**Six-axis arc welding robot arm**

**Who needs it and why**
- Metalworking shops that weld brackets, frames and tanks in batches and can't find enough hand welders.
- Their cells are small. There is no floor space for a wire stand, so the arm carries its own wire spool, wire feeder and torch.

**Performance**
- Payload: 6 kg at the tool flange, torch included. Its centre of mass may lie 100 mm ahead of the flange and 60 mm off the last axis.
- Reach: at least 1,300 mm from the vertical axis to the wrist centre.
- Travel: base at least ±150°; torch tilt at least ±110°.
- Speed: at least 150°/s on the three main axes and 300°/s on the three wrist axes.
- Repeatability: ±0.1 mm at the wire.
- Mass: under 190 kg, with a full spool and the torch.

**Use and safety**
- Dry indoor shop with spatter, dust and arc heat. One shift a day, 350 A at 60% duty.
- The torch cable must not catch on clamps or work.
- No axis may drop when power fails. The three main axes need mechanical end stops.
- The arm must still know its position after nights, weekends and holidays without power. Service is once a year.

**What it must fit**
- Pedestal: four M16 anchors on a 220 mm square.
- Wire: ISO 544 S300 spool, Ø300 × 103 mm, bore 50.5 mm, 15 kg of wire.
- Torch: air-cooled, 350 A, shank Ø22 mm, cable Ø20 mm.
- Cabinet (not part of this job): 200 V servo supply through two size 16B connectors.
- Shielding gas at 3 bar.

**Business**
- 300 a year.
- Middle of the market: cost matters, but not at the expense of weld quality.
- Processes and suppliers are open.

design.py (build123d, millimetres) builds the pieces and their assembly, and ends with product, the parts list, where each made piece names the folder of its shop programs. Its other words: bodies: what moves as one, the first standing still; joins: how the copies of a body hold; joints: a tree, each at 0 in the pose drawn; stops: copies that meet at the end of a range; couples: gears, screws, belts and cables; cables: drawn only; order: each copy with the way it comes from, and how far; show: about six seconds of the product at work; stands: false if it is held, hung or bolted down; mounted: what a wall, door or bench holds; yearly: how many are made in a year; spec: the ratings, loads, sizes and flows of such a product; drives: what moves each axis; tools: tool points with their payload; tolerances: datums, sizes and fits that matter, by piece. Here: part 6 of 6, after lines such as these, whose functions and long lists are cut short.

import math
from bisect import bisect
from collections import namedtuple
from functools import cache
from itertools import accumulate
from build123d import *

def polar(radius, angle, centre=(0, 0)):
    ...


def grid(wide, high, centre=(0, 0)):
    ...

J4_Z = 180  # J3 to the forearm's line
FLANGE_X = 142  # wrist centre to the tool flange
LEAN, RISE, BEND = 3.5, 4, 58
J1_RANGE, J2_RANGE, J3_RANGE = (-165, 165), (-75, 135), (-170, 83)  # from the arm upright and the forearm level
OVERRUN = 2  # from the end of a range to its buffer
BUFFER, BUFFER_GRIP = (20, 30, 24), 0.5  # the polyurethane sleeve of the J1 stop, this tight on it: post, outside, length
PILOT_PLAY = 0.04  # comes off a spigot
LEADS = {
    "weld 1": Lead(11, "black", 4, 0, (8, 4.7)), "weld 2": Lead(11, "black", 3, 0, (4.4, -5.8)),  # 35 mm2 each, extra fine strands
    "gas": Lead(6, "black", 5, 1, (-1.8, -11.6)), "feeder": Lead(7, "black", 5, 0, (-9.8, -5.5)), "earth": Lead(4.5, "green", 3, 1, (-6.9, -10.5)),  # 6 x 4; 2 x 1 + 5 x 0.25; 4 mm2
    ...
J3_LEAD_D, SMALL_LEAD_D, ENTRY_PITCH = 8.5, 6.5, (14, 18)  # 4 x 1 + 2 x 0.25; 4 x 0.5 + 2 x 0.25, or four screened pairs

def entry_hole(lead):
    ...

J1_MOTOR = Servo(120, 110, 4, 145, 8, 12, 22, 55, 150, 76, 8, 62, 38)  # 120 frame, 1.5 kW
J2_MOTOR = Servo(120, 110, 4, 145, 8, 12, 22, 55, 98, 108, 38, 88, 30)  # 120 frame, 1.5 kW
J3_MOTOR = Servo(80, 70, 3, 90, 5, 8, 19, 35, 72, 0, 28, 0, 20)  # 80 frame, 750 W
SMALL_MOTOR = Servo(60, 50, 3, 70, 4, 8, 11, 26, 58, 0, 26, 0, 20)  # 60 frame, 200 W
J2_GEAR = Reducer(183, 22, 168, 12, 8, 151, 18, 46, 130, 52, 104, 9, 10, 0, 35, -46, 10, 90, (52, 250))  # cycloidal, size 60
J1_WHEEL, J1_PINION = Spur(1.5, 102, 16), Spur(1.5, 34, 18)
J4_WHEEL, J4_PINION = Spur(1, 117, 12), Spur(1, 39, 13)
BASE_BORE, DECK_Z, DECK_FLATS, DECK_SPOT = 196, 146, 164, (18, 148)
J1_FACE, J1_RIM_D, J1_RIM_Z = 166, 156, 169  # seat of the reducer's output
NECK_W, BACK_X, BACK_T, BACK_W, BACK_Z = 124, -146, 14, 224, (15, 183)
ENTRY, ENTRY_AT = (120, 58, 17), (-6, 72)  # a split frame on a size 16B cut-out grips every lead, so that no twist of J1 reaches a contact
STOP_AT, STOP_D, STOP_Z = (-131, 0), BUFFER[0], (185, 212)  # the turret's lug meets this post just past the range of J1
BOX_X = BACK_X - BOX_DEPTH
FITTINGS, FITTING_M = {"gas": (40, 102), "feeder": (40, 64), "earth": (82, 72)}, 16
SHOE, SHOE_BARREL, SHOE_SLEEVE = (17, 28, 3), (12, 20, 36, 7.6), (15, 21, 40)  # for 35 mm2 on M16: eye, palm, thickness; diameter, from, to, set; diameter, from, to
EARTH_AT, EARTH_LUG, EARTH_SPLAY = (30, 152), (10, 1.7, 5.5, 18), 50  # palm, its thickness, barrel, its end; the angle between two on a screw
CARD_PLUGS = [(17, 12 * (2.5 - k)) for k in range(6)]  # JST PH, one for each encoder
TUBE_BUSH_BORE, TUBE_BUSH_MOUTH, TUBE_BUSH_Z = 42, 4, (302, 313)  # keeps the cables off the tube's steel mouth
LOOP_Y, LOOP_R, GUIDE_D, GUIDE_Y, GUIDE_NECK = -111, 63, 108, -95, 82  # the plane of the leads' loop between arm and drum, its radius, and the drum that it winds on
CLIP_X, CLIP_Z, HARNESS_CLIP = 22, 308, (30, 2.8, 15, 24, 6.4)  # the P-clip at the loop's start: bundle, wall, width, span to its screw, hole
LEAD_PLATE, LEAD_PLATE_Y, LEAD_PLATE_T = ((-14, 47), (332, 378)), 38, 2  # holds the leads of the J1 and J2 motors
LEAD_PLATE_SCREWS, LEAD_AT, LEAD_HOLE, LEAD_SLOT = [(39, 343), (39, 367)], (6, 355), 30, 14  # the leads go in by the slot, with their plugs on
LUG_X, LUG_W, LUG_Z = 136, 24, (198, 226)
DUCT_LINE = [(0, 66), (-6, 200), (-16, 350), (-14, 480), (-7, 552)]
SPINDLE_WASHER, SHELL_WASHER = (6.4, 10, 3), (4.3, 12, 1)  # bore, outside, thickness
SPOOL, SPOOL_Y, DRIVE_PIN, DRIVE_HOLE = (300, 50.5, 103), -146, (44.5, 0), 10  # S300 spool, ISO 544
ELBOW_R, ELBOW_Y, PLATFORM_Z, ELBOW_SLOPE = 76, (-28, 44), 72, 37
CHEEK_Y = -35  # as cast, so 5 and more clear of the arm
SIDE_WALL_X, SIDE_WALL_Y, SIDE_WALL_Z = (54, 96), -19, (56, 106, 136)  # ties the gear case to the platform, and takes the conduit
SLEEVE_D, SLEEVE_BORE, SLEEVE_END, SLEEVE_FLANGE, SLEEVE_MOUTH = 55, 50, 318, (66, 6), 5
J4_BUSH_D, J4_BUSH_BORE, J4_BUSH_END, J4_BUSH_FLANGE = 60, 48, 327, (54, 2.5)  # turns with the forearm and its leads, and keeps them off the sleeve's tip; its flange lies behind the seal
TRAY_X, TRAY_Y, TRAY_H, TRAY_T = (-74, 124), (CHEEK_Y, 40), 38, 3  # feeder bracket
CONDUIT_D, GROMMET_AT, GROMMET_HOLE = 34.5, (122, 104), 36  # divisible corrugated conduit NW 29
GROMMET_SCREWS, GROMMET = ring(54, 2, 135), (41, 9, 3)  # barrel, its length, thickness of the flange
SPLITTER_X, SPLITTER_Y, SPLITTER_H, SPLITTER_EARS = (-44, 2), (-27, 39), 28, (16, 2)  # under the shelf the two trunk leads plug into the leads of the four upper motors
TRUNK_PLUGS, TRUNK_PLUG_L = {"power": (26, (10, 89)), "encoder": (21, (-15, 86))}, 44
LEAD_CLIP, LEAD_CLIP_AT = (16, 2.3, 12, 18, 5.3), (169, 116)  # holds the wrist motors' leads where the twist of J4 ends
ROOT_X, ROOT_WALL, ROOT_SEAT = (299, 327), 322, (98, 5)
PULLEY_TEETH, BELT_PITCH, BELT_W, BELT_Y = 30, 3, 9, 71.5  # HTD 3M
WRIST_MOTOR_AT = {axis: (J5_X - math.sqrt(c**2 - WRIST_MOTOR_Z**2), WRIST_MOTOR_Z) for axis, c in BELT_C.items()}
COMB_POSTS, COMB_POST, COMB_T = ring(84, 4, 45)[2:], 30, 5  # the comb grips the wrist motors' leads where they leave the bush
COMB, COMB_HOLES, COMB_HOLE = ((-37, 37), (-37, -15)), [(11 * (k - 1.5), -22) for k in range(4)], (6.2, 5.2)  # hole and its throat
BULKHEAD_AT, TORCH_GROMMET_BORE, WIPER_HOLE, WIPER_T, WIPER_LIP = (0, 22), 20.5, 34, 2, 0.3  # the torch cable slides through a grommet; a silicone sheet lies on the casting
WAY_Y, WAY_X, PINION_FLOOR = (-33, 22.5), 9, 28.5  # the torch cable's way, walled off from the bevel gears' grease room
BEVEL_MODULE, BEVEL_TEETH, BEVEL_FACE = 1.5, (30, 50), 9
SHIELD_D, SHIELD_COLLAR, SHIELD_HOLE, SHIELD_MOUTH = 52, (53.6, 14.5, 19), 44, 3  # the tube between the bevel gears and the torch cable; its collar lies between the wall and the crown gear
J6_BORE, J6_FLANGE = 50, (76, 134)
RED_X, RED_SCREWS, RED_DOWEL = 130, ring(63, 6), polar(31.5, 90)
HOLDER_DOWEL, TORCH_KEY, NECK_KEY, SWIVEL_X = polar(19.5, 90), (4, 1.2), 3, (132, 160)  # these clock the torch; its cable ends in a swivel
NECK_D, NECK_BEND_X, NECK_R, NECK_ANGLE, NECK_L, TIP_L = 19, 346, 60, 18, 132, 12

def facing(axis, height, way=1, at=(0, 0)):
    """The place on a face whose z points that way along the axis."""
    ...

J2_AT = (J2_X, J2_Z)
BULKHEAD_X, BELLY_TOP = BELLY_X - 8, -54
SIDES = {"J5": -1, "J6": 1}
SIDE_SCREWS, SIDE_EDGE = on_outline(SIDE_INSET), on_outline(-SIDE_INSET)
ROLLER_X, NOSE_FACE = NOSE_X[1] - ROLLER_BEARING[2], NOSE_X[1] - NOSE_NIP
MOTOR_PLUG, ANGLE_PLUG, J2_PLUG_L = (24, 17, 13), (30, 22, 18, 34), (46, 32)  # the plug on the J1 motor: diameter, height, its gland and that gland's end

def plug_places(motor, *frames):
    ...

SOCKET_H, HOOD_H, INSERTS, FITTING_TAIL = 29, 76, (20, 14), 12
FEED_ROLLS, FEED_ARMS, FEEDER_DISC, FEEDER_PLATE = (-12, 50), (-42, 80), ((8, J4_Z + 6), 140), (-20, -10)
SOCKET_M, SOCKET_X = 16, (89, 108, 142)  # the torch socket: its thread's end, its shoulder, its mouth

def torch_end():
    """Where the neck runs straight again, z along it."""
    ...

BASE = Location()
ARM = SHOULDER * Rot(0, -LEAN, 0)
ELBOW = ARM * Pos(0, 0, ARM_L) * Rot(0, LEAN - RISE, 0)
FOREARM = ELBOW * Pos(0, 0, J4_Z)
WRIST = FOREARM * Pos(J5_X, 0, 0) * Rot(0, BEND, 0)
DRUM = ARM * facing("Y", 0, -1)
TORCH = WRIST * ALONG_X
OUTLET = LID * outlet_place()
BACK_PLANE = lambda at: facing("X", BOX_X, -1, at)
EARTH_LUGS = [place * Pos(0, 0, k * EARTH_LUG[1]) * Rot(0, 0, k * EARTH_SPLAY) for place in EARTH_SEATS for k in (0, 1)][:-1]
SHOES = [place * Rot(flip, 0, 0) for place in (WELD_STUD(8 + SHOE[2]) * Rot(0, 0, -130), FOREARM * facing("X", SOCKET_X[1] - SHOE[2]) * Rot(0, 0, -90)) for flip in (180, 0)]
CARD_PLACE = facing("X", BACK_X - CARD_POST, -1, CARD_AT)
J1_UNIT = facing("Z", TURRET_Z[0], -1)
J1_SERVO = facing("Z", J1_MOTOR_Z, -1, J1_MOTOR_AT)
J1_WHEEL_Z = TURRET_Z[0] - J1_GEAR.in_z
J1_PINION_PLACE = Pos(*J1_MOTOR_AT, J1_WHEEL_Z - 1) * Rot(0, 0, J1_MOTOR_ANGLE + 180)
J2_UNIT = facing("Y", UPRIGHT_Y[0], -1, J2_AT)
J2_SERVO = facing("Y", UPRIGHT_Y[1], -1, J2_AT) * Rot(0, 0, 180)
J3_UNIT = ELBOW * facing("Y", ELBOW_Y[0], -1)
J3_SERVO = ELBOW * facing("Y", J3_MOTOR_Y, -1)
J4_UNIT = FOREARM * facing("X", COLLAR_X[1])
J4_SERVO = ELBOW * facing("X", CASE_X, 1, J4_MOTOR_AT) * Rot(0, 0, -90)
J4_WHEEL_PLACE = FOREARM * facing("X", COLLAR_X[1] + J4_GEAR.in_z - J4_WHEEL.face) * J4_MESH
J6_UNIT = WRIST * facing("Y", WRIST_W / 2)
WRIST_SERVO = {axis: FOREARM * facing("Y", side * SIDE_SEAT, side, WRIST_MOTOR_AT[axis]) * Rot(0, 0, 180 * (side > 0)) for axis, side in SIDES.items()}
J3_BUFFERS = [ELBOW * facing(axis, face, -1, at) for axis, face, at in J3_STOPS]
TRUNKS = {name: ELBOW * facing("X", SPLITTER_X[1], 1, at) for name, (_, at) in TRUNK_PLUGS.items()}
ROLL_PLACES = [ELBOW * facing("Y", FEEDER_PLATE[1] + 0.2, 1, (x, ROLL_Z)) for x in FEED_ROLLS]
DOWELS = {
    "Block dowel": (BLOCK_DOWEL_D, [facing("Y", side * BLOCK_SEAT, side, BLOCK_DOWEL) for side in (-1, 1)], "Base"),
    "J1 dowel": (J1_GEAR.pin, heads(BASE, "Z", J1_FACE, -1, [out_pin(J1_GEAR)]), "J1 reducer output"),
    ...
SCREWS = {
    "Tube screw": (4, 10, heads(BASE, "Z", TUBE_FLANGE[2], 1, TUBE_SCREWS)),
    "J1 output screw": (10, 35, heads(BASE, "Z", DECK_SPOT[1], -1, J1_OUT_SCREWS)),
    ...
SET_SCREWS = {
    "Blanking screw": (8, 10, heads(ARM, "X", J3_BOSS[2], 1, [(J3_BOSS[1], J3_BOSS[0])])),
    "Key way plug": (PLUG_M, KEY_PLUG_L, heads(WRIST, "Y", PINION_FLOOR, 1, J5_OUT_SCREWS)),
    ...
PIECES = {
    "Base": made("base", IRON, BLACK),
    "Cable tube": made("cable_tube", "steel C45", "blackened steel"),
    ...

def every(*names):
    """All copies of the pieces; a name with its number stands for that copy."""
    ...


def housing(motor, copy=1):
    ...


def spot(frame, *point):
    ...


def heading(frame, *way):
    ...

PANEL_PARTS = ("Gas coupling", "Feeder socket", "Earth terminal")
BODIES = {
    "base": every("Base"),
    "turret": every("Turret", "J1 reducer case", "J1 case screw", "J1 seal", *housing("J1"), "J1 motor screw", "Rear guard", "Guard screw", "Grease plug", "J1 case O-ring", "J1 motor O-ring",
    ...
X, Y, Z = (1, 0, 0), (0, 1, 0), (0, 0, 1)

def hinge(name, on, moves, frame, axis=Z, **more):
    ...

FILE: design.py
# The ranges are the controller's; just past them J1, J2 and J3 run on to their buffered stops
JOINTS = [
    hinge("J1", "base", "turret", Pos(0, 0, J1_FACE), range=list(J1_RANGE)),
    hinge("J2", "turret", "lower arm", ARM, Y, range=[LEAN + end for end in J2_RANGE]),
    hinge("J3", "lower arm", "elbow", ELBOW, Y, range=[RISE - LEAN + end for end in J3_RANGE]),
    hinge("J4", "elbow", "forearm", J4_UNIT, range=[-180, 180]),
    hinge("J5", "forearm", "wrist", WRIST, Y, range=[-BEND - 130, -BEND + 130]),  # the torch cable bows out in the open fork, and keeps a radius of 60
    hinge("J6", "wrist", "flange", TORCH * Pos(0, 0, ROLLER_X), range=[-360, 360]),  # the torch's swivel keeps this turn off its cable
    hinge("spool", "lower arm", "spool", DRUM * Pos(0, 0, -SPOOL_Y), holds_by=["Drag felt-1", "Spool hub-1"]),
    *(hinge(name, "elbow", name, place) for name, place in zip(("rear feed roll", "front feed roll"), ROLL_PLACES)),  # the feeder's own gears turn both
    hinge("J1 wheel", "turret", "J1 wheel", Pos(0, 0, J1_WHEEL_Z)),
    hinge("J1 rotor", "turret", "J1 rotor", J1_PINION_PLACE),
    hinge("J2 rotor", "turret", "J2 rotor", ARM, Y),
    hinge("J3 rotor", "elbow", "J3 rotor", ELBOW, Y),
    hinge("J4 wheel", "elbow", "J4 wheel", J4_WHEEL_PLACE),
    hinge("J4 rotor", "elbow", "J4 rotor", J4_SERVO),
    *(hinge(f"{axis} rotor", "forearm", f"{axis} rotor", FOREARM * facing("Y", side * BELT_Y, 1, WRIST_MOTOR_AT[axis])) for axis, side in SIDES.items()),
    hinge("J5 input", "forearm", "J5 input", WRIST * facing("Y", -BELT_Y)),
    hinge("J6 input", "wrist", "J6 input", WRIST * facing("Y", BELT_Y)),
    hinge("J6 pinion", "wrist", "J6 pinion", J6_UNIT),
]
J1_STOP_ANGLE = round(180 - math.degrees(math.asin((LUG_W + BUFFER[1]) / 2 / -STOP_AT[0])), 1)
STOPS = [{"joint": joint, "at": at, "between": every(*pair)} for k, way in enumerate((-1, 1)) for joint, at, *pair in (
    ("J1", way * J1_STOP_ANGLE, "Turret", "Stop buffer"),
    ("J2", LEAN + J2_RANGE[k] + way * OVERRUN, "Lower arm", "J2 damper"),
    ("J3", RISE - LEAN + J3_RANGE[k] + way * OVERRUN, "Lower arm", f"Elbow buffer-{k + 1}"))]


def unit(follows, drive, axis, ratio, against="output"):
    return {"follows": follows, "drive": drive, "ratio": ratio, "between": every(f"{axis} reducer input", f"{axis} reducer {against}"), "unit": True}


COUPLES = [
    unit("J1 wheel", "J1", "J1", 40),
    {"follows": "J1 rotor", "drive": "J1 wheel", "ratio": -J1_WHEEL.teeth / J1_PINION.teeth, "between": every("J1 pinion", "J1 wheel")},
    unit("J2 rotor", "J2", "J2", 161),
    unit("J3 rotor", "J3", "J3", -137),
    unit("J4 wheel", "J4", "J4", -27),
    {"follows": "J4 rotor", "drive": "J4 wheel", "ratio": -J4_WHEEL.teeth / J4_PINION.teeth, "between": every("J4 pinion", "J4 wheel")},
    unit("J5 input", "J5", "J5", -80),
    {"follows": "J5 rotor", "drive": "J5 input", "between": ["Pulley-1", "Pulley-2"], "belt": "J5 belt-1"},
    {"follows": "J6 pinion", "drive": "J6", "ratio": -BEVEL_TEETH[1] / BEVEL_TEETH[0], "between": every("Bevel pinion", "Crown gear")},
    unit("J6 input", "J6 pinion", "J6", -30),
    {"follows": "J6 rotor", "drive": "J6 input", "between": ["Pulley-3", "Pulley-4"], "belt": "J6 belt-1"},  # this belt passes J5, so the rotor follows that joint too
]


def drive(joint, motor, copy, rated, peak, speed, **more):
    return {"joint": joint, "by": [f"{motor} motor stator-{copy}", f"{motor} motor rotor-{copy}"], "rated": rated, "peak": peak, "speed": speed, "brake": True, **more}


DRIVES = [drive("J1", "J1", 1, 450, 1125, 175), drive("J2", "J2", 1, 600, 1500, 175), drive("J3", "J3", 1, 245, 612, 185),
          drive("J4", "Wrist", 1, 41, 120, 330), drive("J5", "Wrist", 2, 22, 43, 360), drive("J6", "Wrist", 3, 6.5, 15, 600, **{"with": "J5"})]
# Seals, dowels and bearing seats are drawn at nominal size; the seals' oversize, m6 on the dowels and k5 on the seats make the press
PRESSED = [("Zero pin", "Low block"), ("J1 seal", "Turret"), ("Tube bush", "Turret"), ("J2 seal", "Turret"), ("J3 seal", "Elbow housing"), ("J4 seal", "Forearm"), ("Gear shield", "Wrist housing"),
           ("Stop buffer", "J1 stop"), ("J2 damper", "J2 stop"), *zip(every("Shoe sleeve"), every("Cable shoe")),
           ("Fork bearing inner ring", "J6 reducer case"), ("Ball bearing inner ring", "J6 shaft"), ("Crossed roller inner ring", "J6 shaft"),
           ("Drag felt", "Spindle"), ("Flange dowel", "J6 shaft"), *((pin, host) for name, (_, _, host) in DOWELS.items() for pin in every(name))]
GLUED = [("Box gasket", "Base"), ("Bulkhead seal", "Bulkhead"), *zip(every("Hatch gasket"), every("Hatch frame")),  # the others with retaining compound
         ("J4 sleeve", "Elbow housing"), ("Bevel pinion", "J6 reducer output")]
WELDED = [(plate, "Connector box") for plate in every("Hatch frame", "Notch floor")]
JOINS = [*([*every(*pair), kind] for kind, pairs in (("press", PRESSED), ("glue", GLUED), ("weld", WELDED)) for pair in pairs), [*every("Torch clamp", "Torch body"), "clamp"]]


def pilot_and_dowel(pilot):
    """The tool flange sits on a pilot and a round dowel, as in ISO 9409-1, so both are held close in place."""
    face, rim = [0, -RED_DOWEL[1], J6_FLANGE[1]], [pilot / 2, 0, (RED_X + J6_FLANGE[1]) / 2]
    return {"general": "ISO 2768-mK", "datums": [face, rim], "features": [{"at": rim, "position": 0.025}, {"at": [*RED_DOWEL, J6_FLANGE[1]], "d": 4, "size": "H7", "position": 0.02}]}


TOLERANCES = {"J6 shaft": pilot_and_dowel(J6_FLANGE[0] - PILOT_PLAY), "Tool flange": pilot_and_dowel(J6_FLANGE[0])}


# ---- Order of assembly
def put(names, frame=None, way=None, travel=0):
    step = {"put": [name for name in names if name[0] == "@"] or every(*names)}
    return step | {"from": heading(frame, *way), "travel": travel} if frame else step


def fasten(name, travel=60, first=0, last=None):
    """Drives a set of screws, or a part of it, along their axis."""
    places = (SCREWS | SET_SCREWS)[name][2]
    return put(every(name)[first:last], places[first], Z, travel)


def pin(name, copy=1):
    return put([f"{name}-{copy}"], DOWELS[name][1][copy - 1], Z, 20)


def group(name, *steps):
    return {"group": name, "steps": list(steps)}


def gearbox(axis):
    return [f"{axis} reducer {part}" for part in ("case", "output", "input")]


def ringed(axis, place, parts=3):
    """A cycloidal reducer with its dowel, and the O-ring drawn over its case; of two parts if its input gear goes on the motor."""
    return put(gearbox(axis)[:parts]), pin(f"{axis} dowel"), put([f"{axis} case O-ring"], place, DOWN, 80)


def geared(axis, place):
    """A motor with its input gear bolted on at the bench."""
    return group(f"{axis} motor", put(motor(axis)), put([f"{axis} reducer input"], place, Z, 60), fasten(f"{axis} draw bolt"))


def motor(name, copy=1):
    return [*housing(name, copy), f"{name} motor rotor-{copy}"]


def wrist_motor(axis, k):
    place = WRIST_SERVO[axis]
    return [group(f"{axis} motor", put(motor("Wrist", k + 2)), put([f"Motor plate-{k + 1}"], place, Z, 40), fasten("Wrist motor screw", 110, 4 * k, 4 * k + 4), put([f"Pulley-{2 * k + 1}"], place, Z, 30), fasten("Pulley screw", 20, 2 * k, 2 * k + 1)),
            put([f"@{axis} motor"], place, Z, 150), put([f"{axis} belt"], place, Z, 40), put([f"Pulley-{2 * k + 2}"], place, Z, 40), fasten("Pulley screw", 20, 2 * k + 1, 2 * k + 2),
            fasten("Motor plate screw", 50, 4 * k, 4 * k + 4)]  # once the belt is drawn tight


def earthed(k, way, travel):
    return *(put([lug], BASE, way, travel) for lug in every("Earth lug")[2 * k:2 * k + 2]), fasten("Earth screw", travel, k, k + 1)


def shoe(k):
    return group(f"shoe {k}", put([f"Cable shoe-{k}"]), put([f"Shoe sleeve-{k}"], SHOES[k - 1], X, 30))


def by_hatch(name):
    """Onto the welding terminal's stud, through the open side of the box."""
    return put([name]) | {"path": [[24 * v for v in X], [130 * v for v in Y]]}


BACK, NEAR, DOWN = (-1, 0, 0), (0, -1, 0), (0, 0, -1)
ORDER = [
    group("J1 reducer", *ringed("J1", J1_UNIT), put(["J1 wheel"], BASE, Z, 30), fasten("J1 wheel screw")),
    group("turret", put(["Turret"]), put(["J1 seal"], BASE, DOWN, 120), put(["@J1 reducer"], BASE, DOWN, 110), fasten("J1 case screw")),
    group("J1 stop", put(["J1 stop"]), put(["Stop buffer"], BASE, DOWN, 70)),
    group("pedestal", put(["Base"]), put(["@J1 stop"], BASE, Z, 50), fasten("Stop screw", 80), put(["Tube O-ring", "J1 face O-ring", "Port O-ring-1"], BASE, Z, 60), fasten("Drain plug", 40, 0, 1), put(["Cable tube"], BASE, Z, 80), fasten("Tube screw", 170),
          put(["@turret"], BASE, Z, 160), fasten("J1 output screw", 200)),
    put(["@pedestal"]), put(["Tube bush"], BASE, Z, 30), put(["Clip washer"], BASE, Z, 30), put(["Harness clamp"], BASE, Z, 20), fasten("Clip screw"),
    put(["Earth washer"], BASE, NEAR, 120), *earthed(1, NEAR, 120),
    group("lead plate", put(["Lead plate"]), put(["Lead grommet"], BASE, Y, 20)), put(["@lead plate"], BASE, Y, 100), fasten("Lead plate screw", 100),
    group("J2 stop", put(["J2 stop"]), put(["J2 damper"], BASE, Y, 40)), put(["@J2 stop"], BASE, NEAR, 150), fasten("J2 stop screw", 150), pin("Block dowel"), pin("Block dowel", 2),
    put(["Tall block"], BASE, NEAR, 50), fasten("Block screw", 60, 0, 2),
    group("zero block", put(["Low block"]), put(["Zero pin"], BASE, Z, 30)), put(["@zero block"], BASE, Y, 50), fasten("Block screw", 60, 2),
    *earthed(0, BACK, 30), put(["Entry frame"], BASE, BACK, 30), fasten("Entry screw"), put(["Card post"], BASE, BACK, 30), put(["Battery card"], BASE, BACK, 30), fasten("Card screw"), put(["Box post"], BASE, BACK, 30),
    put(["Box gasket"], BASE, BACK, 110),
    group("box", put(["Connector box"]), put(["Notch floor"], BASE, X, 60), put(["Hatch frame-1"], BASE, NEAR, 20), put(["Hatch frame-2"], BASE, Y, 20),
          put(["Terminal bush"], BASE, BACK, 20), put(["Weld terminal"], BASE, BACK, 50), put(["Terminal washer"], BASE, X, 110), put(["Terminal nut-1"], BASE, X, 110),
          put(["Plug base", "Signal base"], BASE, BACK, 30), fasten("Plug screw"), put(["Plug nut"], BASE, X, 110),
          put(PANEL_PARTS, BASE, BACK, 30), put([f"Fitting nut-{k + 1}" for k in range(len(FITTINGS))], BASE, X, 110)),
    put(["@box"], BASE, BACK, 120), fasten("Box screw"), shoe(1), shoe(2), *map(by_hatch, ("@shoe 1", "@shoe 2", "Shoe washer", "Terminal nut-2")),
    *(put(names, BASE, way, 20) for k, way in ((1, NEAR), (2, Y)) for names in ([f"Hatch gasket-{k}"], [f"Box side-{k}"], every("Hatch screw")[4 * k - 4:4 * k])), put(["Plug hood", "Signal hood"], BASE, BACK, 40),
    group("J1 motor", put(motor("J1")), put(["J1 pinion"], BASE, DOWN, 60), fasten("J1 pinion screw")),
    put(["J1 motor O-ring"], BASE, Z, 330), put(["@J1 motor"], BASE, Z, 330), fasten("J1 motor screw", 200),
    put(["Rear guard"], BASE, NEAR, 100), fasten("Guard screw", 100),
    fasten("Grease plug", 30, 0, 2), fasten("Grease plug", 30, 2, 3), fasten("Grease plug", 30, 3), fasten("Small grease plug", 100, 0, 1),
    group("J2 reducer", *ringed("J2", J2_UNIT, 2)), geared("J2", J2_UNIT), put(["J2 seal"], BASE, Y, 100), put(["@J2 reducer"], BASE, NEAR, 150), fasten("J2 case screw", 130), put(["@J2 motor"], BASE, Y, 180), fasten("J2 motor screw", 200),
    group("lower arm", put(["Lower arm"]), put(["Port O-ring-2", "Port O-ring-3"], BASE, Y, 60), fasten("Drain plug", 40, 1, 2), fasten("Drain plug", 40, 2, 3)),
    put(["@lower arm"], BASE, NEAR, 120), put(every("Output washer")[:J2_GEAR.out_count], BASE, NEAR, 70), fasten("J2 output screw", 100), fasten("Blanking screw"),
    group("J3 reducer", *ringed("J3", J3_UNIT, 2)), geared("J3", J3_UNIT), group("J4 reducer", *ringed("J4", J4_UNIT), put(["J4 wheel"], ELBOW, BACK, 30), fasten("J4 wheel screw")),
    group("J4 motor", put(motor("Wrist")), put(["J4 pinion"], ELBOW, X, 30), fasten("J4 pinion screw")),
    group("feeder", put(["Feeder bracket"]), put(["Feeder insulator"], ELBOW, Z, 30), put(["Feeder frame", "Feed roll"], ELBOW, Z, 30), put(["Feeder bush"], ELBOW, DOWN, 50), fasten("Feeder screw", 70),
          put(["Feeder motor"], ELBOW, NEAR, 40), fasten("Feeder motor screw"), put(["Pressure knob"], ELBOW, Z, 30),
          shoe(3), shoe(4), put(["@shoe 3"], ELBOW, X, 30), put(["@shoe 4"], ELBOW, X, 30), put(["Torch socket"], ELBOW, X, 40), put(["Splitter", "Power trunk plug", "Encoder trunk plug"], ELBOW, Y, 90)),
    group("elbow", put(["Elbow housing"]), *(put([name], place, Z, 30) for name, place in zip(every("Elbow buffer"), J3_BUFFERS)), put(["Conduit grommet"], ELBOW, NEAR, 90), fasten("Conduit screw", 80),
          fasten("Lead clip screw", 100), put(["Lead clip"], ELBOW, Y, 130), put(["Lead clip nut"], ELBOW, Y, 130),
          fasten("Small grease plug", 70, 1, 4), fasten("Small grease plug", 270, 4),
          put(["J3 seal"], ELBOW, Y, 100), put(["@J3 reducer"], ELBOW, NEAR, 120), fasten("J3 case screw", 100), put(["@J3 motor"], ELBOW, Y, 160), fasten("J3 motor screw", 150),
          put(["@J4 reducer"], ELBOW, X, 100), put(["J4 band"], ELBOW, X, 50), fasten("J4 case screw"), put(["J4 sleeve"], ELBOW, BACK, 160), put(["J4 motor O-ring"], ELBOW, BACK, 270), put(["@J4 motor"], ELBOW, BACK, 300), fasten("J4 motor screw", 130),
          put(["@feeder"], ELBOW, BACK, 240), fasten("Bracket screw", 220)),
    put(["@elbow"], BASE, Y, 200), put(every("Output washer")[J2_GEAR.out_count:], BASE, NEAR, 70), fasten("J3 output screw", 100),
    group("J6 spindle", put(["J6 shaft"]), put(["Crossed roller inner ring", "Crossed roller outer ring"], TORCH, DOWN, 110), put(["J6 spacer"], TORCH, DOWN, 100),
          put(["Ball bearing inner ring", "Ball bearing outer ring"], TORCH, DOWN, 40), put(["Crown gear"], TORCH, DOWN, 30), fasten("Crown screw", 30, 0, 1), fasten("Crown screw", 30, 1), put(["Flange dowel"], TORCH, Z, 20)),
    group("shield", put(["Gear shield"]), put(["Shield O-ring"], TORCH, Z, 20)),
    group("wrist", put(["Wrist housing"]), put(["@shield"], TORCH, Z, 130), put(["Crown shim"], TORCH, Z, 30), put(["@J6 spindle"], TORCH, Z, 130), put(["Bearing retainer"], TORCH, Z, 30), fasten("Retainer screw"), put(["Tool flange"], TORCH, Z, 30), fasten("Flange screw"),
          fasten("Wrist grease screw", 60, 0, 1), fasten("Wrist grease screw", 60, 1)),
    group("forearm", put(["Forearm"]), put(["J4 bush"], FOREARM, BACK, 40), put(["J4 seal"], FOREARM, BACK, 40), put(["J4 face O-ring", "Port O-ring-4"], FOREARM, BACK, 30), fasten("Drain plug", 40, 3)),
    put(["@forearm"], FOREARM, X, 60), fasten("J4 output screw", 520), put(["Comb post"], FOREARM, X, 490), put(["Lead comb"], FOREARM, X, 460), fasten("Comb screw", 460),
    group("bulkhead", put(["Bulkhead"]), put(["Bulkhead seal"], FOREARM, BACK, 20), put(["Torch grommet"], FOREARM, X, 20)),
    put(["@bulkhead"]) | {"path": [[round(travel * v, 2) for v in heading(FOREARM, *way)] for travel, way in ((4, X), (190, DOWN))]}, fasten("Bulkhead screw", 280),
    put(["@wrist"], FOREARM, X, 150),
    group("J5 reducer", put(gearbox("J5")), pin("J5 dowel")), put(["@J5 reducer"], BASE, NEAR, 60), fasten("J5 case screw"),
    put(["J5 output screw"]) | {"path": [[24 * v for v in Y], [round(70 * v, 2) for v in heading(WRIST, *BACK)]]}, fasten("Key way plug", 80),
    group("J6 reducer", put(gearbox("J6")), put(["Bevel pinion"], BASE, NEAR, 30), put(["Fork bearing inner ring", "Fork bearing outer ring"], BASE, Y, 40)),
    put(["J6 case O-ring"], BASE, Y, 60), put(["Pinion shim"], BASE, Y, 60), put(["@J6 reducer"], BASE, Y, 80), fasten("J6 case screw"),  # the mesh is measured now, and either shim changed to suit
    put(["Bearing cap"], BASE, Y, 50), fasten("Cap screw"),
    *wrist_motor("J5", 0), *wrist_motor("J6", 1),

    put(["Right cover"], BASE, NEAR, 40), fasten("Side cover screw", 40, 0, len(SIDE_SCREWS)), put(["Left cover"], BASE, Y, 40), fasten("Side cover screw", 40, len(SIDE_SCREWS)),
    *earthed(2, NEAR, 60), put(["Arm cover"], BASE, NEAR, 30), fasten("Arm cover screw"),
    put(["Spindle"], BASE, NEAR, 60), put(["Loop guide"], BASE, NEAR, 190), put(["Spool bracket"], BASE, NEAR, 140), put(["Spindle washer"], BASE, NEAR, 20), fasten("Spindle screw", 200),
    put(["Drum shell"], BASE, NEAR, 140), put(["Shell washer"], BASE, NEAR, 80), fasten("Shell screw", 90),
    group("spool hub", put(["Spool hub"]), fasten("Drive pin screw", 110)), put(["@spool hub"], BASE, NEAR, 130), put(["Wire spool"], BASE, NEAR, 130),
    put(["Drag felt"], BASE, NEAR, 30), put(["Spool keeper"], BASE, NEAR, 30),
    group("lid", put(["Drum lid"]), put(["Wire outlet"], OUTLET, Z, 30), put(["Fitting nut-4"], OUTLET, DOWN, 30)), put(["@lid"], BASE, NEAR, 90), put(["Lid nut"], BASE, NEAR, 40),
    put(["Torch mount"], TORCH, Z, 30), fasten("Mount screw"), group("holder", put(["Torch holder"]), pin("Holder dowel")), put(["@holder"], TORCH, Z, 30), fasten("Holder screw"),
    put(["Torch body"], TORCH, Z, 90), fasten("Torch screw", 60, 0, 1), fasten("Torch screw", 60, 1), put(["Torch clamp"], TORCH, Z, 50), put(["Torch neck", "Gas nozzle", "Contact tip"], TORCH, Z, 50), fasten("Clamp screw"),
]


# ---- Cables
def via(body, frame, point, way):
    return [body, spot(frame, *point), heading(frame, *way)]


def on(body, *places):
    """Points of a lead, each with its direction, in the frame of a link."""
    frame = {"lower arm": ARM, "elbow": ELBOW, "forearm": FOREARM, "wrist": WRIST}.get(body, BASE)
    return [via(body, frame, *place) for place in places]


def cable(d, colour, *through):
    return {"d": d, "finish": f"{colour} rubber", "through": list(through)}


def backward(points):
    return [[body, point, [-v for v in way]] for body, point, way in points[::-1]]


def bundled(run, upward, across, up):
    """A lead's points along a bundle's run. Its place in the bundle is given at the start, and carried on without a twist."""
    upward, before, points = Vector(upward), Vector(run[0][2]), []
    for body, point, way in run:
        along = Vector(way)
        upward, before = upward - (before + along) * (upward.dot(along) / (1 + before.dot(along))), along
        points.append([body, [round(v, 2) for v in Vector(point) + along.cross(upward) * across + upward * up], way])
    return points


def into(body, frame, servo, k, side=0):
    """The last point of a lead: in the plug on a motor's power (0) or encoder (1) socket, or on that side of it."""
    place = plug_places(servo, frame)[k]
    if servo is J2_MOTOR:
        return via(body, place, (0, 0, J2_PLUG_L[k]), DOWN)
    reach, high = (ANGLE_PLUG[3], ANGLE_PLUG[1]) if servo is J1_MOTOR else (MOTOR_PLUG[0] / 2, MOTOR_PLUG[2])
    return via(body, place, (side * reach, 0, high / 2), (-side, 0, 0))


def in_shoe(body, k):
    return via(body, SHOES[k], (SHOE_BARREL[2], 0, SHOE_BARREL[3]), BACK)


def in_lug(body, k):
    return via(body, EARTH_LUGS[k], (EARTH_LUG[3], 0, EARTH_LUG[2] / 2), BACK)


def from_box(name, tube_at):
    """From its terminal through the entry frame and the base, and loose up the J1 tube."""
    hole = entry_hole(LEADS[name])
    return *IN_BOX[name], *on("base", ((BACK_X - ENTRY[2], *hole), X), ((BACK_X, *hole), X), IN_BASE[name], ((*tube_at, DECK_Z), Z)), *on("turret", ((*tube_at, TUBE_BUSH_Z[0]), Z))


def turret_lead(name, in_grommet, last, *onward):
    x, z = (a + b for a, b in zip(LEAD_AT, in_grommet))
    return cable(*LEADS[name][:2], *from_box(name, LEADS[name].place), *on("turret", ((x, LEAD_PLATE_Y + LEAD_PLATE_T / 2, z), (0, 1, 0.6)), *onward), last)


def in_bundle(name):
    """From the top of the J1 tube to the elbow's grommet; the lead's place is given at the turret's clip."""
    across, up = LEADS[name].place
    return backward(bundled(backward(J2_FEED), DOWN, -across, up))[:-1] + bundled([J2_FEED[-1], *J2_LOOP, *DUCT_RUN, *CONDUIT], DOWN, across, up)


def arm_lead(name, *onward):
    (_, top, _), *run = in_bundle(name)
    return cable(*LEADS[name][:2], *from_box(name, top[:2]), *run, *onward)


def on_arc(radius, angle, sense, centre=(0, 0)):
    """A point of the J2 loop and its direction."""
    (x, z), (u, w) = polar(radius, angle, centre), polar(sense, angle + 90)
    return (x, LOOP_Y, z), (u, 0, w)


def elbow_lead(d, colour, x, last, *onward):
    return cable(d, colour, *on("elbow", ((x, SPLITTER_Y[1], SPLITTER_Z), Y), *onward), last)


def slack_wave(lane):
    """Along the J4 sleeve a lead swings round the torch cable and back, and so has 17 mm in hand, of which half a turn takes 11."""
    span, radius = WAVE_X[1] - WAVE_X[0], J4_BUSH_BORE / 2 - SMALL_LEAD_D / 2 - 0.5
    for k, (swing, rate) in enumerate(((0, 0), (0.5, 1), (1, 0), (0.5, -1), (0, 0))):
        angle = 270 + WAVE_LANE * lane + WAVE_SWING * swing
        yield via("forearm" if k > 2 else "elbow", FOREARM, (WAVE_X[0] + span * k / 4, *polar(radius, angle)), (span, *polar(rate * radius * math.radians(WAVE_SWING) * math.pi, angle + 90)))


def wrist_lead(axis, k, in_clip, hole, *onward):
    """From the splitter under the J4 motor and through its clip, along the sleeve, through the comb and into its motor's plug."""
    return cable(SMALL_LEAD_D, ("orange", "grey")[k], *bundled(WRIST_RUN, heading(ELBOW, *Z), *in_clip), *slack_wave(hole - 1.5),
                 *on("forearm", ((ROOT_WALL + COMB_POST, *COMB_HOLES[hole]), X), *onward), into("forearm", WRIST_SERVO[axis], SMALL_MOTOR, k, SIDES[axis]))


POWER_X, SIGNAL_X = (BOX_X + deep for deep in INSERTS)
FITTING_ENDS = {name: on("base", ((BOX_X + FITTING_TAIL, *at), X)) for name, at in FITTINGS.items()}
IN_BOX = {
    "weld 1": [*backward([in_shoe("base", 0)]), *on("base", ((-185, 12, 62), (1, 0.2, 0)))], "weld 2": [*backward([in_shoe("base", 1)]), *on("base", ((-176, 1, 64), (1, 0, -0.2)))],
    "gas": FITTING_ENDS["gas"], "feeder": FITTING_ENDS["feeder"], "earth": [*backward([in_lug("base", 1)]), *on("base", ((-172, -5, 121), (-1, -0.2, -0.6)))],
    "power trunk": on("base", ((POWER_X, -25, 63), X)), "J1 power": on("base", ((POWER_X, -37, 81), X)), "J2 power": on("base", ((POWER_X, -24, 81), X)),
    "encoder trunk": on("base", ((SIGNAL_X, -72, 72), X), ((-193, -49, 67), (0.3, 1, -0.2))),
    "J1 encoder": on("base", ((SIGNAL_X, -74, 96), X), ((-194, -57, 88), (1, 1, -0.4))), "J2 encoder": on("base", ((SIGNAL_X, -80, 60), X), ((-195, -61, 61), (0.8, 1, 0.1))),
}
IN_BASE = {
    "weld 1": ((-74, 1, 68), (1, -0.4, 0.1)), "weld 2": ((-107, 2, 58), (1, 0, -0.2)), "gas": ((-91, 21, 96), (1, -0.3, 0.4)), "feeder": ((-64, 28, 74), (1, 0, 0.3)), "earth": ((-85, 2, 93), (1, 0, 0.3)),
    "power trunk": ((-78, -19, 81), (1, -0.1, 0.5)), "encoder trunk": ((-66, -18, 76), (1, 0.3, 0.6)), "J1 power": ((-73, 0, 86), (1, 0.5, 0.2)), "J2 power": ((-57, 25, 86), (1, 0.4, 0.3)),
    "J1 encoder": ((-96, -31, 89), (1, 0.3, 0.3)), "J2 encoder": ((-47, -22, 63), (1, 0.3, 0.1)),
}
BUNDLE_AT, EARTH_IN_TUBE, SPLITTER_Z = (0, -6.2), (17.5, 4), PLATFORM_Z + TRAY_T + SPLITTER_H / 2
WAVE_X, WAVE_SWING, WAVE_LANE = (183, 315), 85, 24
CLIP_EYE = (CLIP_X, LOOP_Y, CLIP_Z + SPINDLE_WASHER[2] + HARNESS_CLIP[0] / 2 + HARNESS_CLIP[1])
J2_FEED = on("turret", ((*BUNDLE_AT, TUBE_BUSH_Z[0]), Z), ((-28, -19, 351), (-1, -0.7, 0.6)), ((-22, -108, 343), (1, -0.4, -0.6)), (CLIP_EYE, X))
# From its clip the bundle runs round the hub, turns back and lies on the loop guide, which winds it on as the arm goes forward. Its leads roll on five diameters and more
WRAP_R, LOOP_ANGLE = (GUIDE_D + HARNESS_CLIP[0]) / 2, 290
J2_LOOP = [*on("turret", *(on_arc(LOOP_R, LOOP_ANGLE + angle, 1, polar(WRAP_R + LOOP_R, LOOP_ANGLE, J2_AT)) for angle in (0, 90, 180))),
           *on("lower arm", on_arc(WRAP_R, 180, -1), on_arc(WRAP_R, 125, -1), ((-3, -107, 118), (0, 0.2, 1)))]
DUCT_RUN = on("lower arm", *(((x, -90, z), (-0.05, 0, 1)) for x, z in DUCT_LINE[1:3]))
# The conduit is held only at its ends, and is half as long again as the widest span between them; its leads bend on six diameters and more
CONDUIT = [*on("lower arm", ((-14, -90, 480), Z), ((28, -135, 573), (1, -0.7, 0.4))), *on("elbow", ((77, -172, -5), (1, -0.9, 0.8)), ((129, -76, 110), (-0.4, 1, -0.3)), ((GROMMET_AT[0], CHEEK_Y - GROMMET[2], GROMMET_AT[1]), Y))]
LEAD_CLIP_EYE = (LEAD_CLIP_AT[0] - LEAD_CLIP[3], SIDE_WALL_Y + LEAD_CLIP[0] / 2 + LEAD_CLIP[1], LEAD_CLIP_AT[1])
WRIST_RUN = on("elbow", ((SPLITTER_X[1], 31, 95), X), ((76, 31, 81.5), X), ((122, 7, 83), (1, -0.7, 0)), (LEAD_CLIP_EYE, Z))
IN_CLIP = grid(SMALL_LEAD_D, SMALL_LEAD_D)
# Rails, all from the cabinet at the two plugs and four fittings of the box. Every lead is a plugged piece, made and tested on the bench: its contacts sit in modules that click out of the box's plugs.
# J1 and J2 have a power and an encoder lead each. J3 to J6 share two trunks as far as the splitter on the elbow, and from there each has its own pair:
#   motor phases, 200 V from six servo amplifiers with safe torque off, plug 1, power leads: J1, J2 9 A (27 A peak, 1.5 mm2) on the six 40 A poles; J3 4 A (12 A, 1 mm2) and J4 to J6 1.5 A (4.5 A, 0.5 mm2) on twelve 16 A poles
#   brakes, 24 V 3 A from the safety relay, one output a motor on 16 A poles, in the same leads (the trunk has one return for its four); the stop buttons drop this rail and the amplifiers
#   encoders, 5 V 1 A, plug 2, encoder leads: supply, serial pair, thermal protector and 3.6 V from the battery card; in the trunk four motors share the supply, the cells and one chain of protectors
#   feeder motor, gas valve and the torch's collision switch, 24 V 5 A from the welder's feed card; feeder socket and lead
#   welding current, 350 A at 60% and 32 V in twice 35 mm2; from the insulated terminal to the torch socket, and back by the work's own lead; spool, feeder and torch are insulated from the arm
#   earth, green and yellow leads: from the frame of plug 1 to each motor's earth core and to the earth terminal, on to the base's screw, past J1 to the turret's and past J2 to the lower arm's;
#   the motors' bare flanges earth elbow and forearm, and masked seats the arm cover and the spool bracket
# The amplifiers trip on each motor's current and on the thermal protectors; the cabinet holds the fuses. The two cells last 8,000 hours with the cabinet off, and are changed once a year through the left side of the box, with the power on.
# The leads are torsion cables for 360 degrees a metre. J1 asks 300 of them, over the 0.55 m from the entry frame to the turret's clip or a motor's gland.
# The four of J5 and J6, which J4 twists between the lead clip and the comb, are high-torsion robot cables for 450 degrees each way on half a metre.
# Gas runs from its coupling by its hose, the feeder's valve and the torch cable to the nozzle; its ways inside the bought units aren't drawn
# The ties that hold the bundle in the arm's duct aren't drawn
# The wire's liner, from the drum's outlet to the feeder's inlet, is cut to length and plugged in on site, and isn't drawn
CABLES = [
    turret_lead("J1 power", (-5.2, -2.5), into("turret", J1_SERVO * Rot(0, 0, 180), J1_MOTOR, 0, -1), ((-3, 97, 377), (-0.2, 1, 0.7))),
    turret_lead("J1 encoder", (-5, 5.5), into("turret", J1_SERVO * Rot(0, 0, 180), J1_MOTOR, 1, -1), ((-17, 117, 484), (-1, 0.4, 0.7))),
    turret_lead("J2 power", (5.2, -2.5), into("turret", J2_SERVO, J2_MOTOR, 0), ((51, 105, 356), (1, 0.4, 0.2))),
    turret_lead("J2 encoder", (5, 5.5), into("turret", J2_SERVO, J2_MOTOR, 1), ((66, 168, 383), (0.6, 1, 0.7))),
    arm_lead("weld 1", *on("elbow", ((100, -1, 127), (-0.3, 0.1, 1))), in_shoe("elbow", 2)),
    arm_lead("weld 2", *on("elbow", ((114, -5, 125), (-0.1, 0.6, 1))), in_shoe("elbow", 3)),
    arm_lead("gas", *on("elbow", ((117, 7, 123), (-0.9, 1, 0.6)), ((FEED_ARMS[1], 4, J4_Z - 12), Z))),
    arm_lead("feeder", *on("elbow", ((93, 3, 111), (-1, -0.1, 0.2)), ((58, -27, 137), (-0.6, -0.6, 1)))),
    arm_lead("power trunk", *on("elbow", ((84, 12, 86), (-1, 0.1, 0.2))), via("elbow", TRUNKS["power"], (0, 0, TRUNK_PLUG_L), DOWN)),
    arm_lead("encoder trunk", *on("elbow", ((68, -8, 85), (-1, -0.7, 0))), via("elbow", TRUNKS["encoder"], (0, 0, TRUNK_PLUG_L), DOWN)),
    elbow_lead(J3_LEAD_D, "orange", -37, into("elbow", J3_SERVO, J3_MOTOR, 0, -1), ((-39, 60, 81), (-0.2, 1, -0.9))),
    elbow_lead(SMALL_LEAD_D, "grey", -26, into("elbow", J3_SERVO, J3_MOTOR, 1, -1), ((-37, 77, 83), (-0.5, 1, -0.3))),
    elbow_lead(SMALL_LEAD_D, "orange", -5, into("elbow", J4_SERVO, SMALL_MOTOR, 0, 1), ((55, 87, 73), (1, 0.2, -0.2))),
    elbow_lead(SMALL_LEAD_D, "grey", -14, into("elbow", J4_SERVO, SMALL_MOTOR, 1, 1), ((19, 84, 76), (1, 0.5, -0.3))),
    wrist_lead("J6", 1, IN_CLIP[1], 0, ((376, -29, -19), (0.7, -1, 0.4))), wrist_lead("J5", 0, IN_CLIP[2], 1, ((419, -6, -18), (1, -0.1, 0.1))), wrist_lead("J6", 0, IN_CLIP[0], 2), wrist_lead("J5", 1, IN_CLIP[3], 3, ((416, 26, -16), (1, 0.4, 0.1))),
    cable(CONDUIT_D, "black", *CONDUIT),
    *(cable(2, "red", via("base", CARD_PLACE, (*at, 4), Z), via("base", CARD_PLACE, (at[0] - 14, at[1], 30), BACK), *on("base", ((-186, 10, 28 + 2.5 * k), NEAR), ((-186, -70, 28 + 2.5 * k), NEAR), ((SIGNAL_X, -96, 58 + 2.5 * k), BACK)))
      for k, at in enumerate(CARD_PLUGS)),
    cable(5, "green", *FITTING_ENDS["earth"], *on("base", ((-162, 25, 111), (1, 0.4, 0.8))), in_lug("base", 0)),
    cable(4, "green", *on("base", ((POWER_X, -46, 58), X), ((-187, 2, 24), (0.4, 1, -0.6))), *backward(FITTING_ENDS["earth"])),
    cable(*LEADS["earth"][:2], *from_box("earth", EARTH_IN_TUBE), in_lug("turret", 3)),
    cable(*LEADS["earth"][:2], *backward([in_lug("turret", 2)]), *on("turret", ((18, -7, 364), (-1, 0.5, -0.2))), *in_bundle("earth")[1:-len(CONDUIT) - 1], *on("lower arm", ((-31, -89, 312), (0, 0.3, 1))), in_lug("lower arm", 4)),
    # The torch cable is 765 long. Its slack lies in bows in the tunnel and between the beams, and J5 draws them out at its ends
    cable(20, "black", via("elbow", FOREARM, (SOCKET_X[2], 0, 0), X), via("elbow", FOREARM, (SLEEVE_END, 0, 0), X),
          *on("forearm", ((425, 16, 40), (1, 0, 0.1)), ((BULKHEAD_X, *BULKHEAD_AT), X), ((584, 12, 12), (1, 0.5, -0.1)), ((678, 19, 29), (1, -0.5, 0.1))),
          *on("wrist", ((WAY_X + SHIELD_MOUTH, -3, 9), (1, -0.2, 0)), ((SWIVEL_X[0], 0, 0), X))),
]

product = {
    "name": "Six-axis arc welding robot, 6 kg",
    "yearly": 300,
    "pieces": PIECES,
    "bodies": BODIES,
    "joins": JOINS,
    "tolerances": TOLERANCES,
    "joints": JOINTS,
    "stops": STOPS,
    "couples": COUPLES,
    "drives": DRIVES,
    "tools": [{"on": "Tool flange-1", "at": spot(WRIST, FLANGE_X, 0, 0), "payload_kg": 6}],
    "cables": CABLES,
    "order": ORDER,
    "show": [
        {"move": {"J1": -45, "J2": 22, "J3": 8, "J4": 35, "J5": -12, "J6": -100}, "seconds": 1.2},
        {"move": {"J2": 38, "J3": 12, "J5": -24}, "seconds": 0.7},
        {"move": {"J1": 40, "J4": -35, "J6": 100, "spool": -120, "rear feed roll": 970, "front feed roll": 970}, "seconds": 2.2, "steady": True},
        {"move": {"J2": -10, "J3": -25, "J4": -100, "J5": -110, "J6": 200}, "seconds": 1},
        {"move": {"J1": 0, "J2": 0, "J3": 0, "J4": 0, "J5": 0, "J6": 0}, "seconds": 1},
    ],
    "stands": False,
    "mounted": ["Base-1"],
    "spec": {"grams": 169000,
             "volts": 200,
             "flows": [{"of": "argon", "bar": 3, "in": spot(BACK_PLANE(FITTINGS["gas"]), 0, 0, 16), "out": spot(TORCH * torch_end(), 6, 0, NECK_L - 4)}]},
}
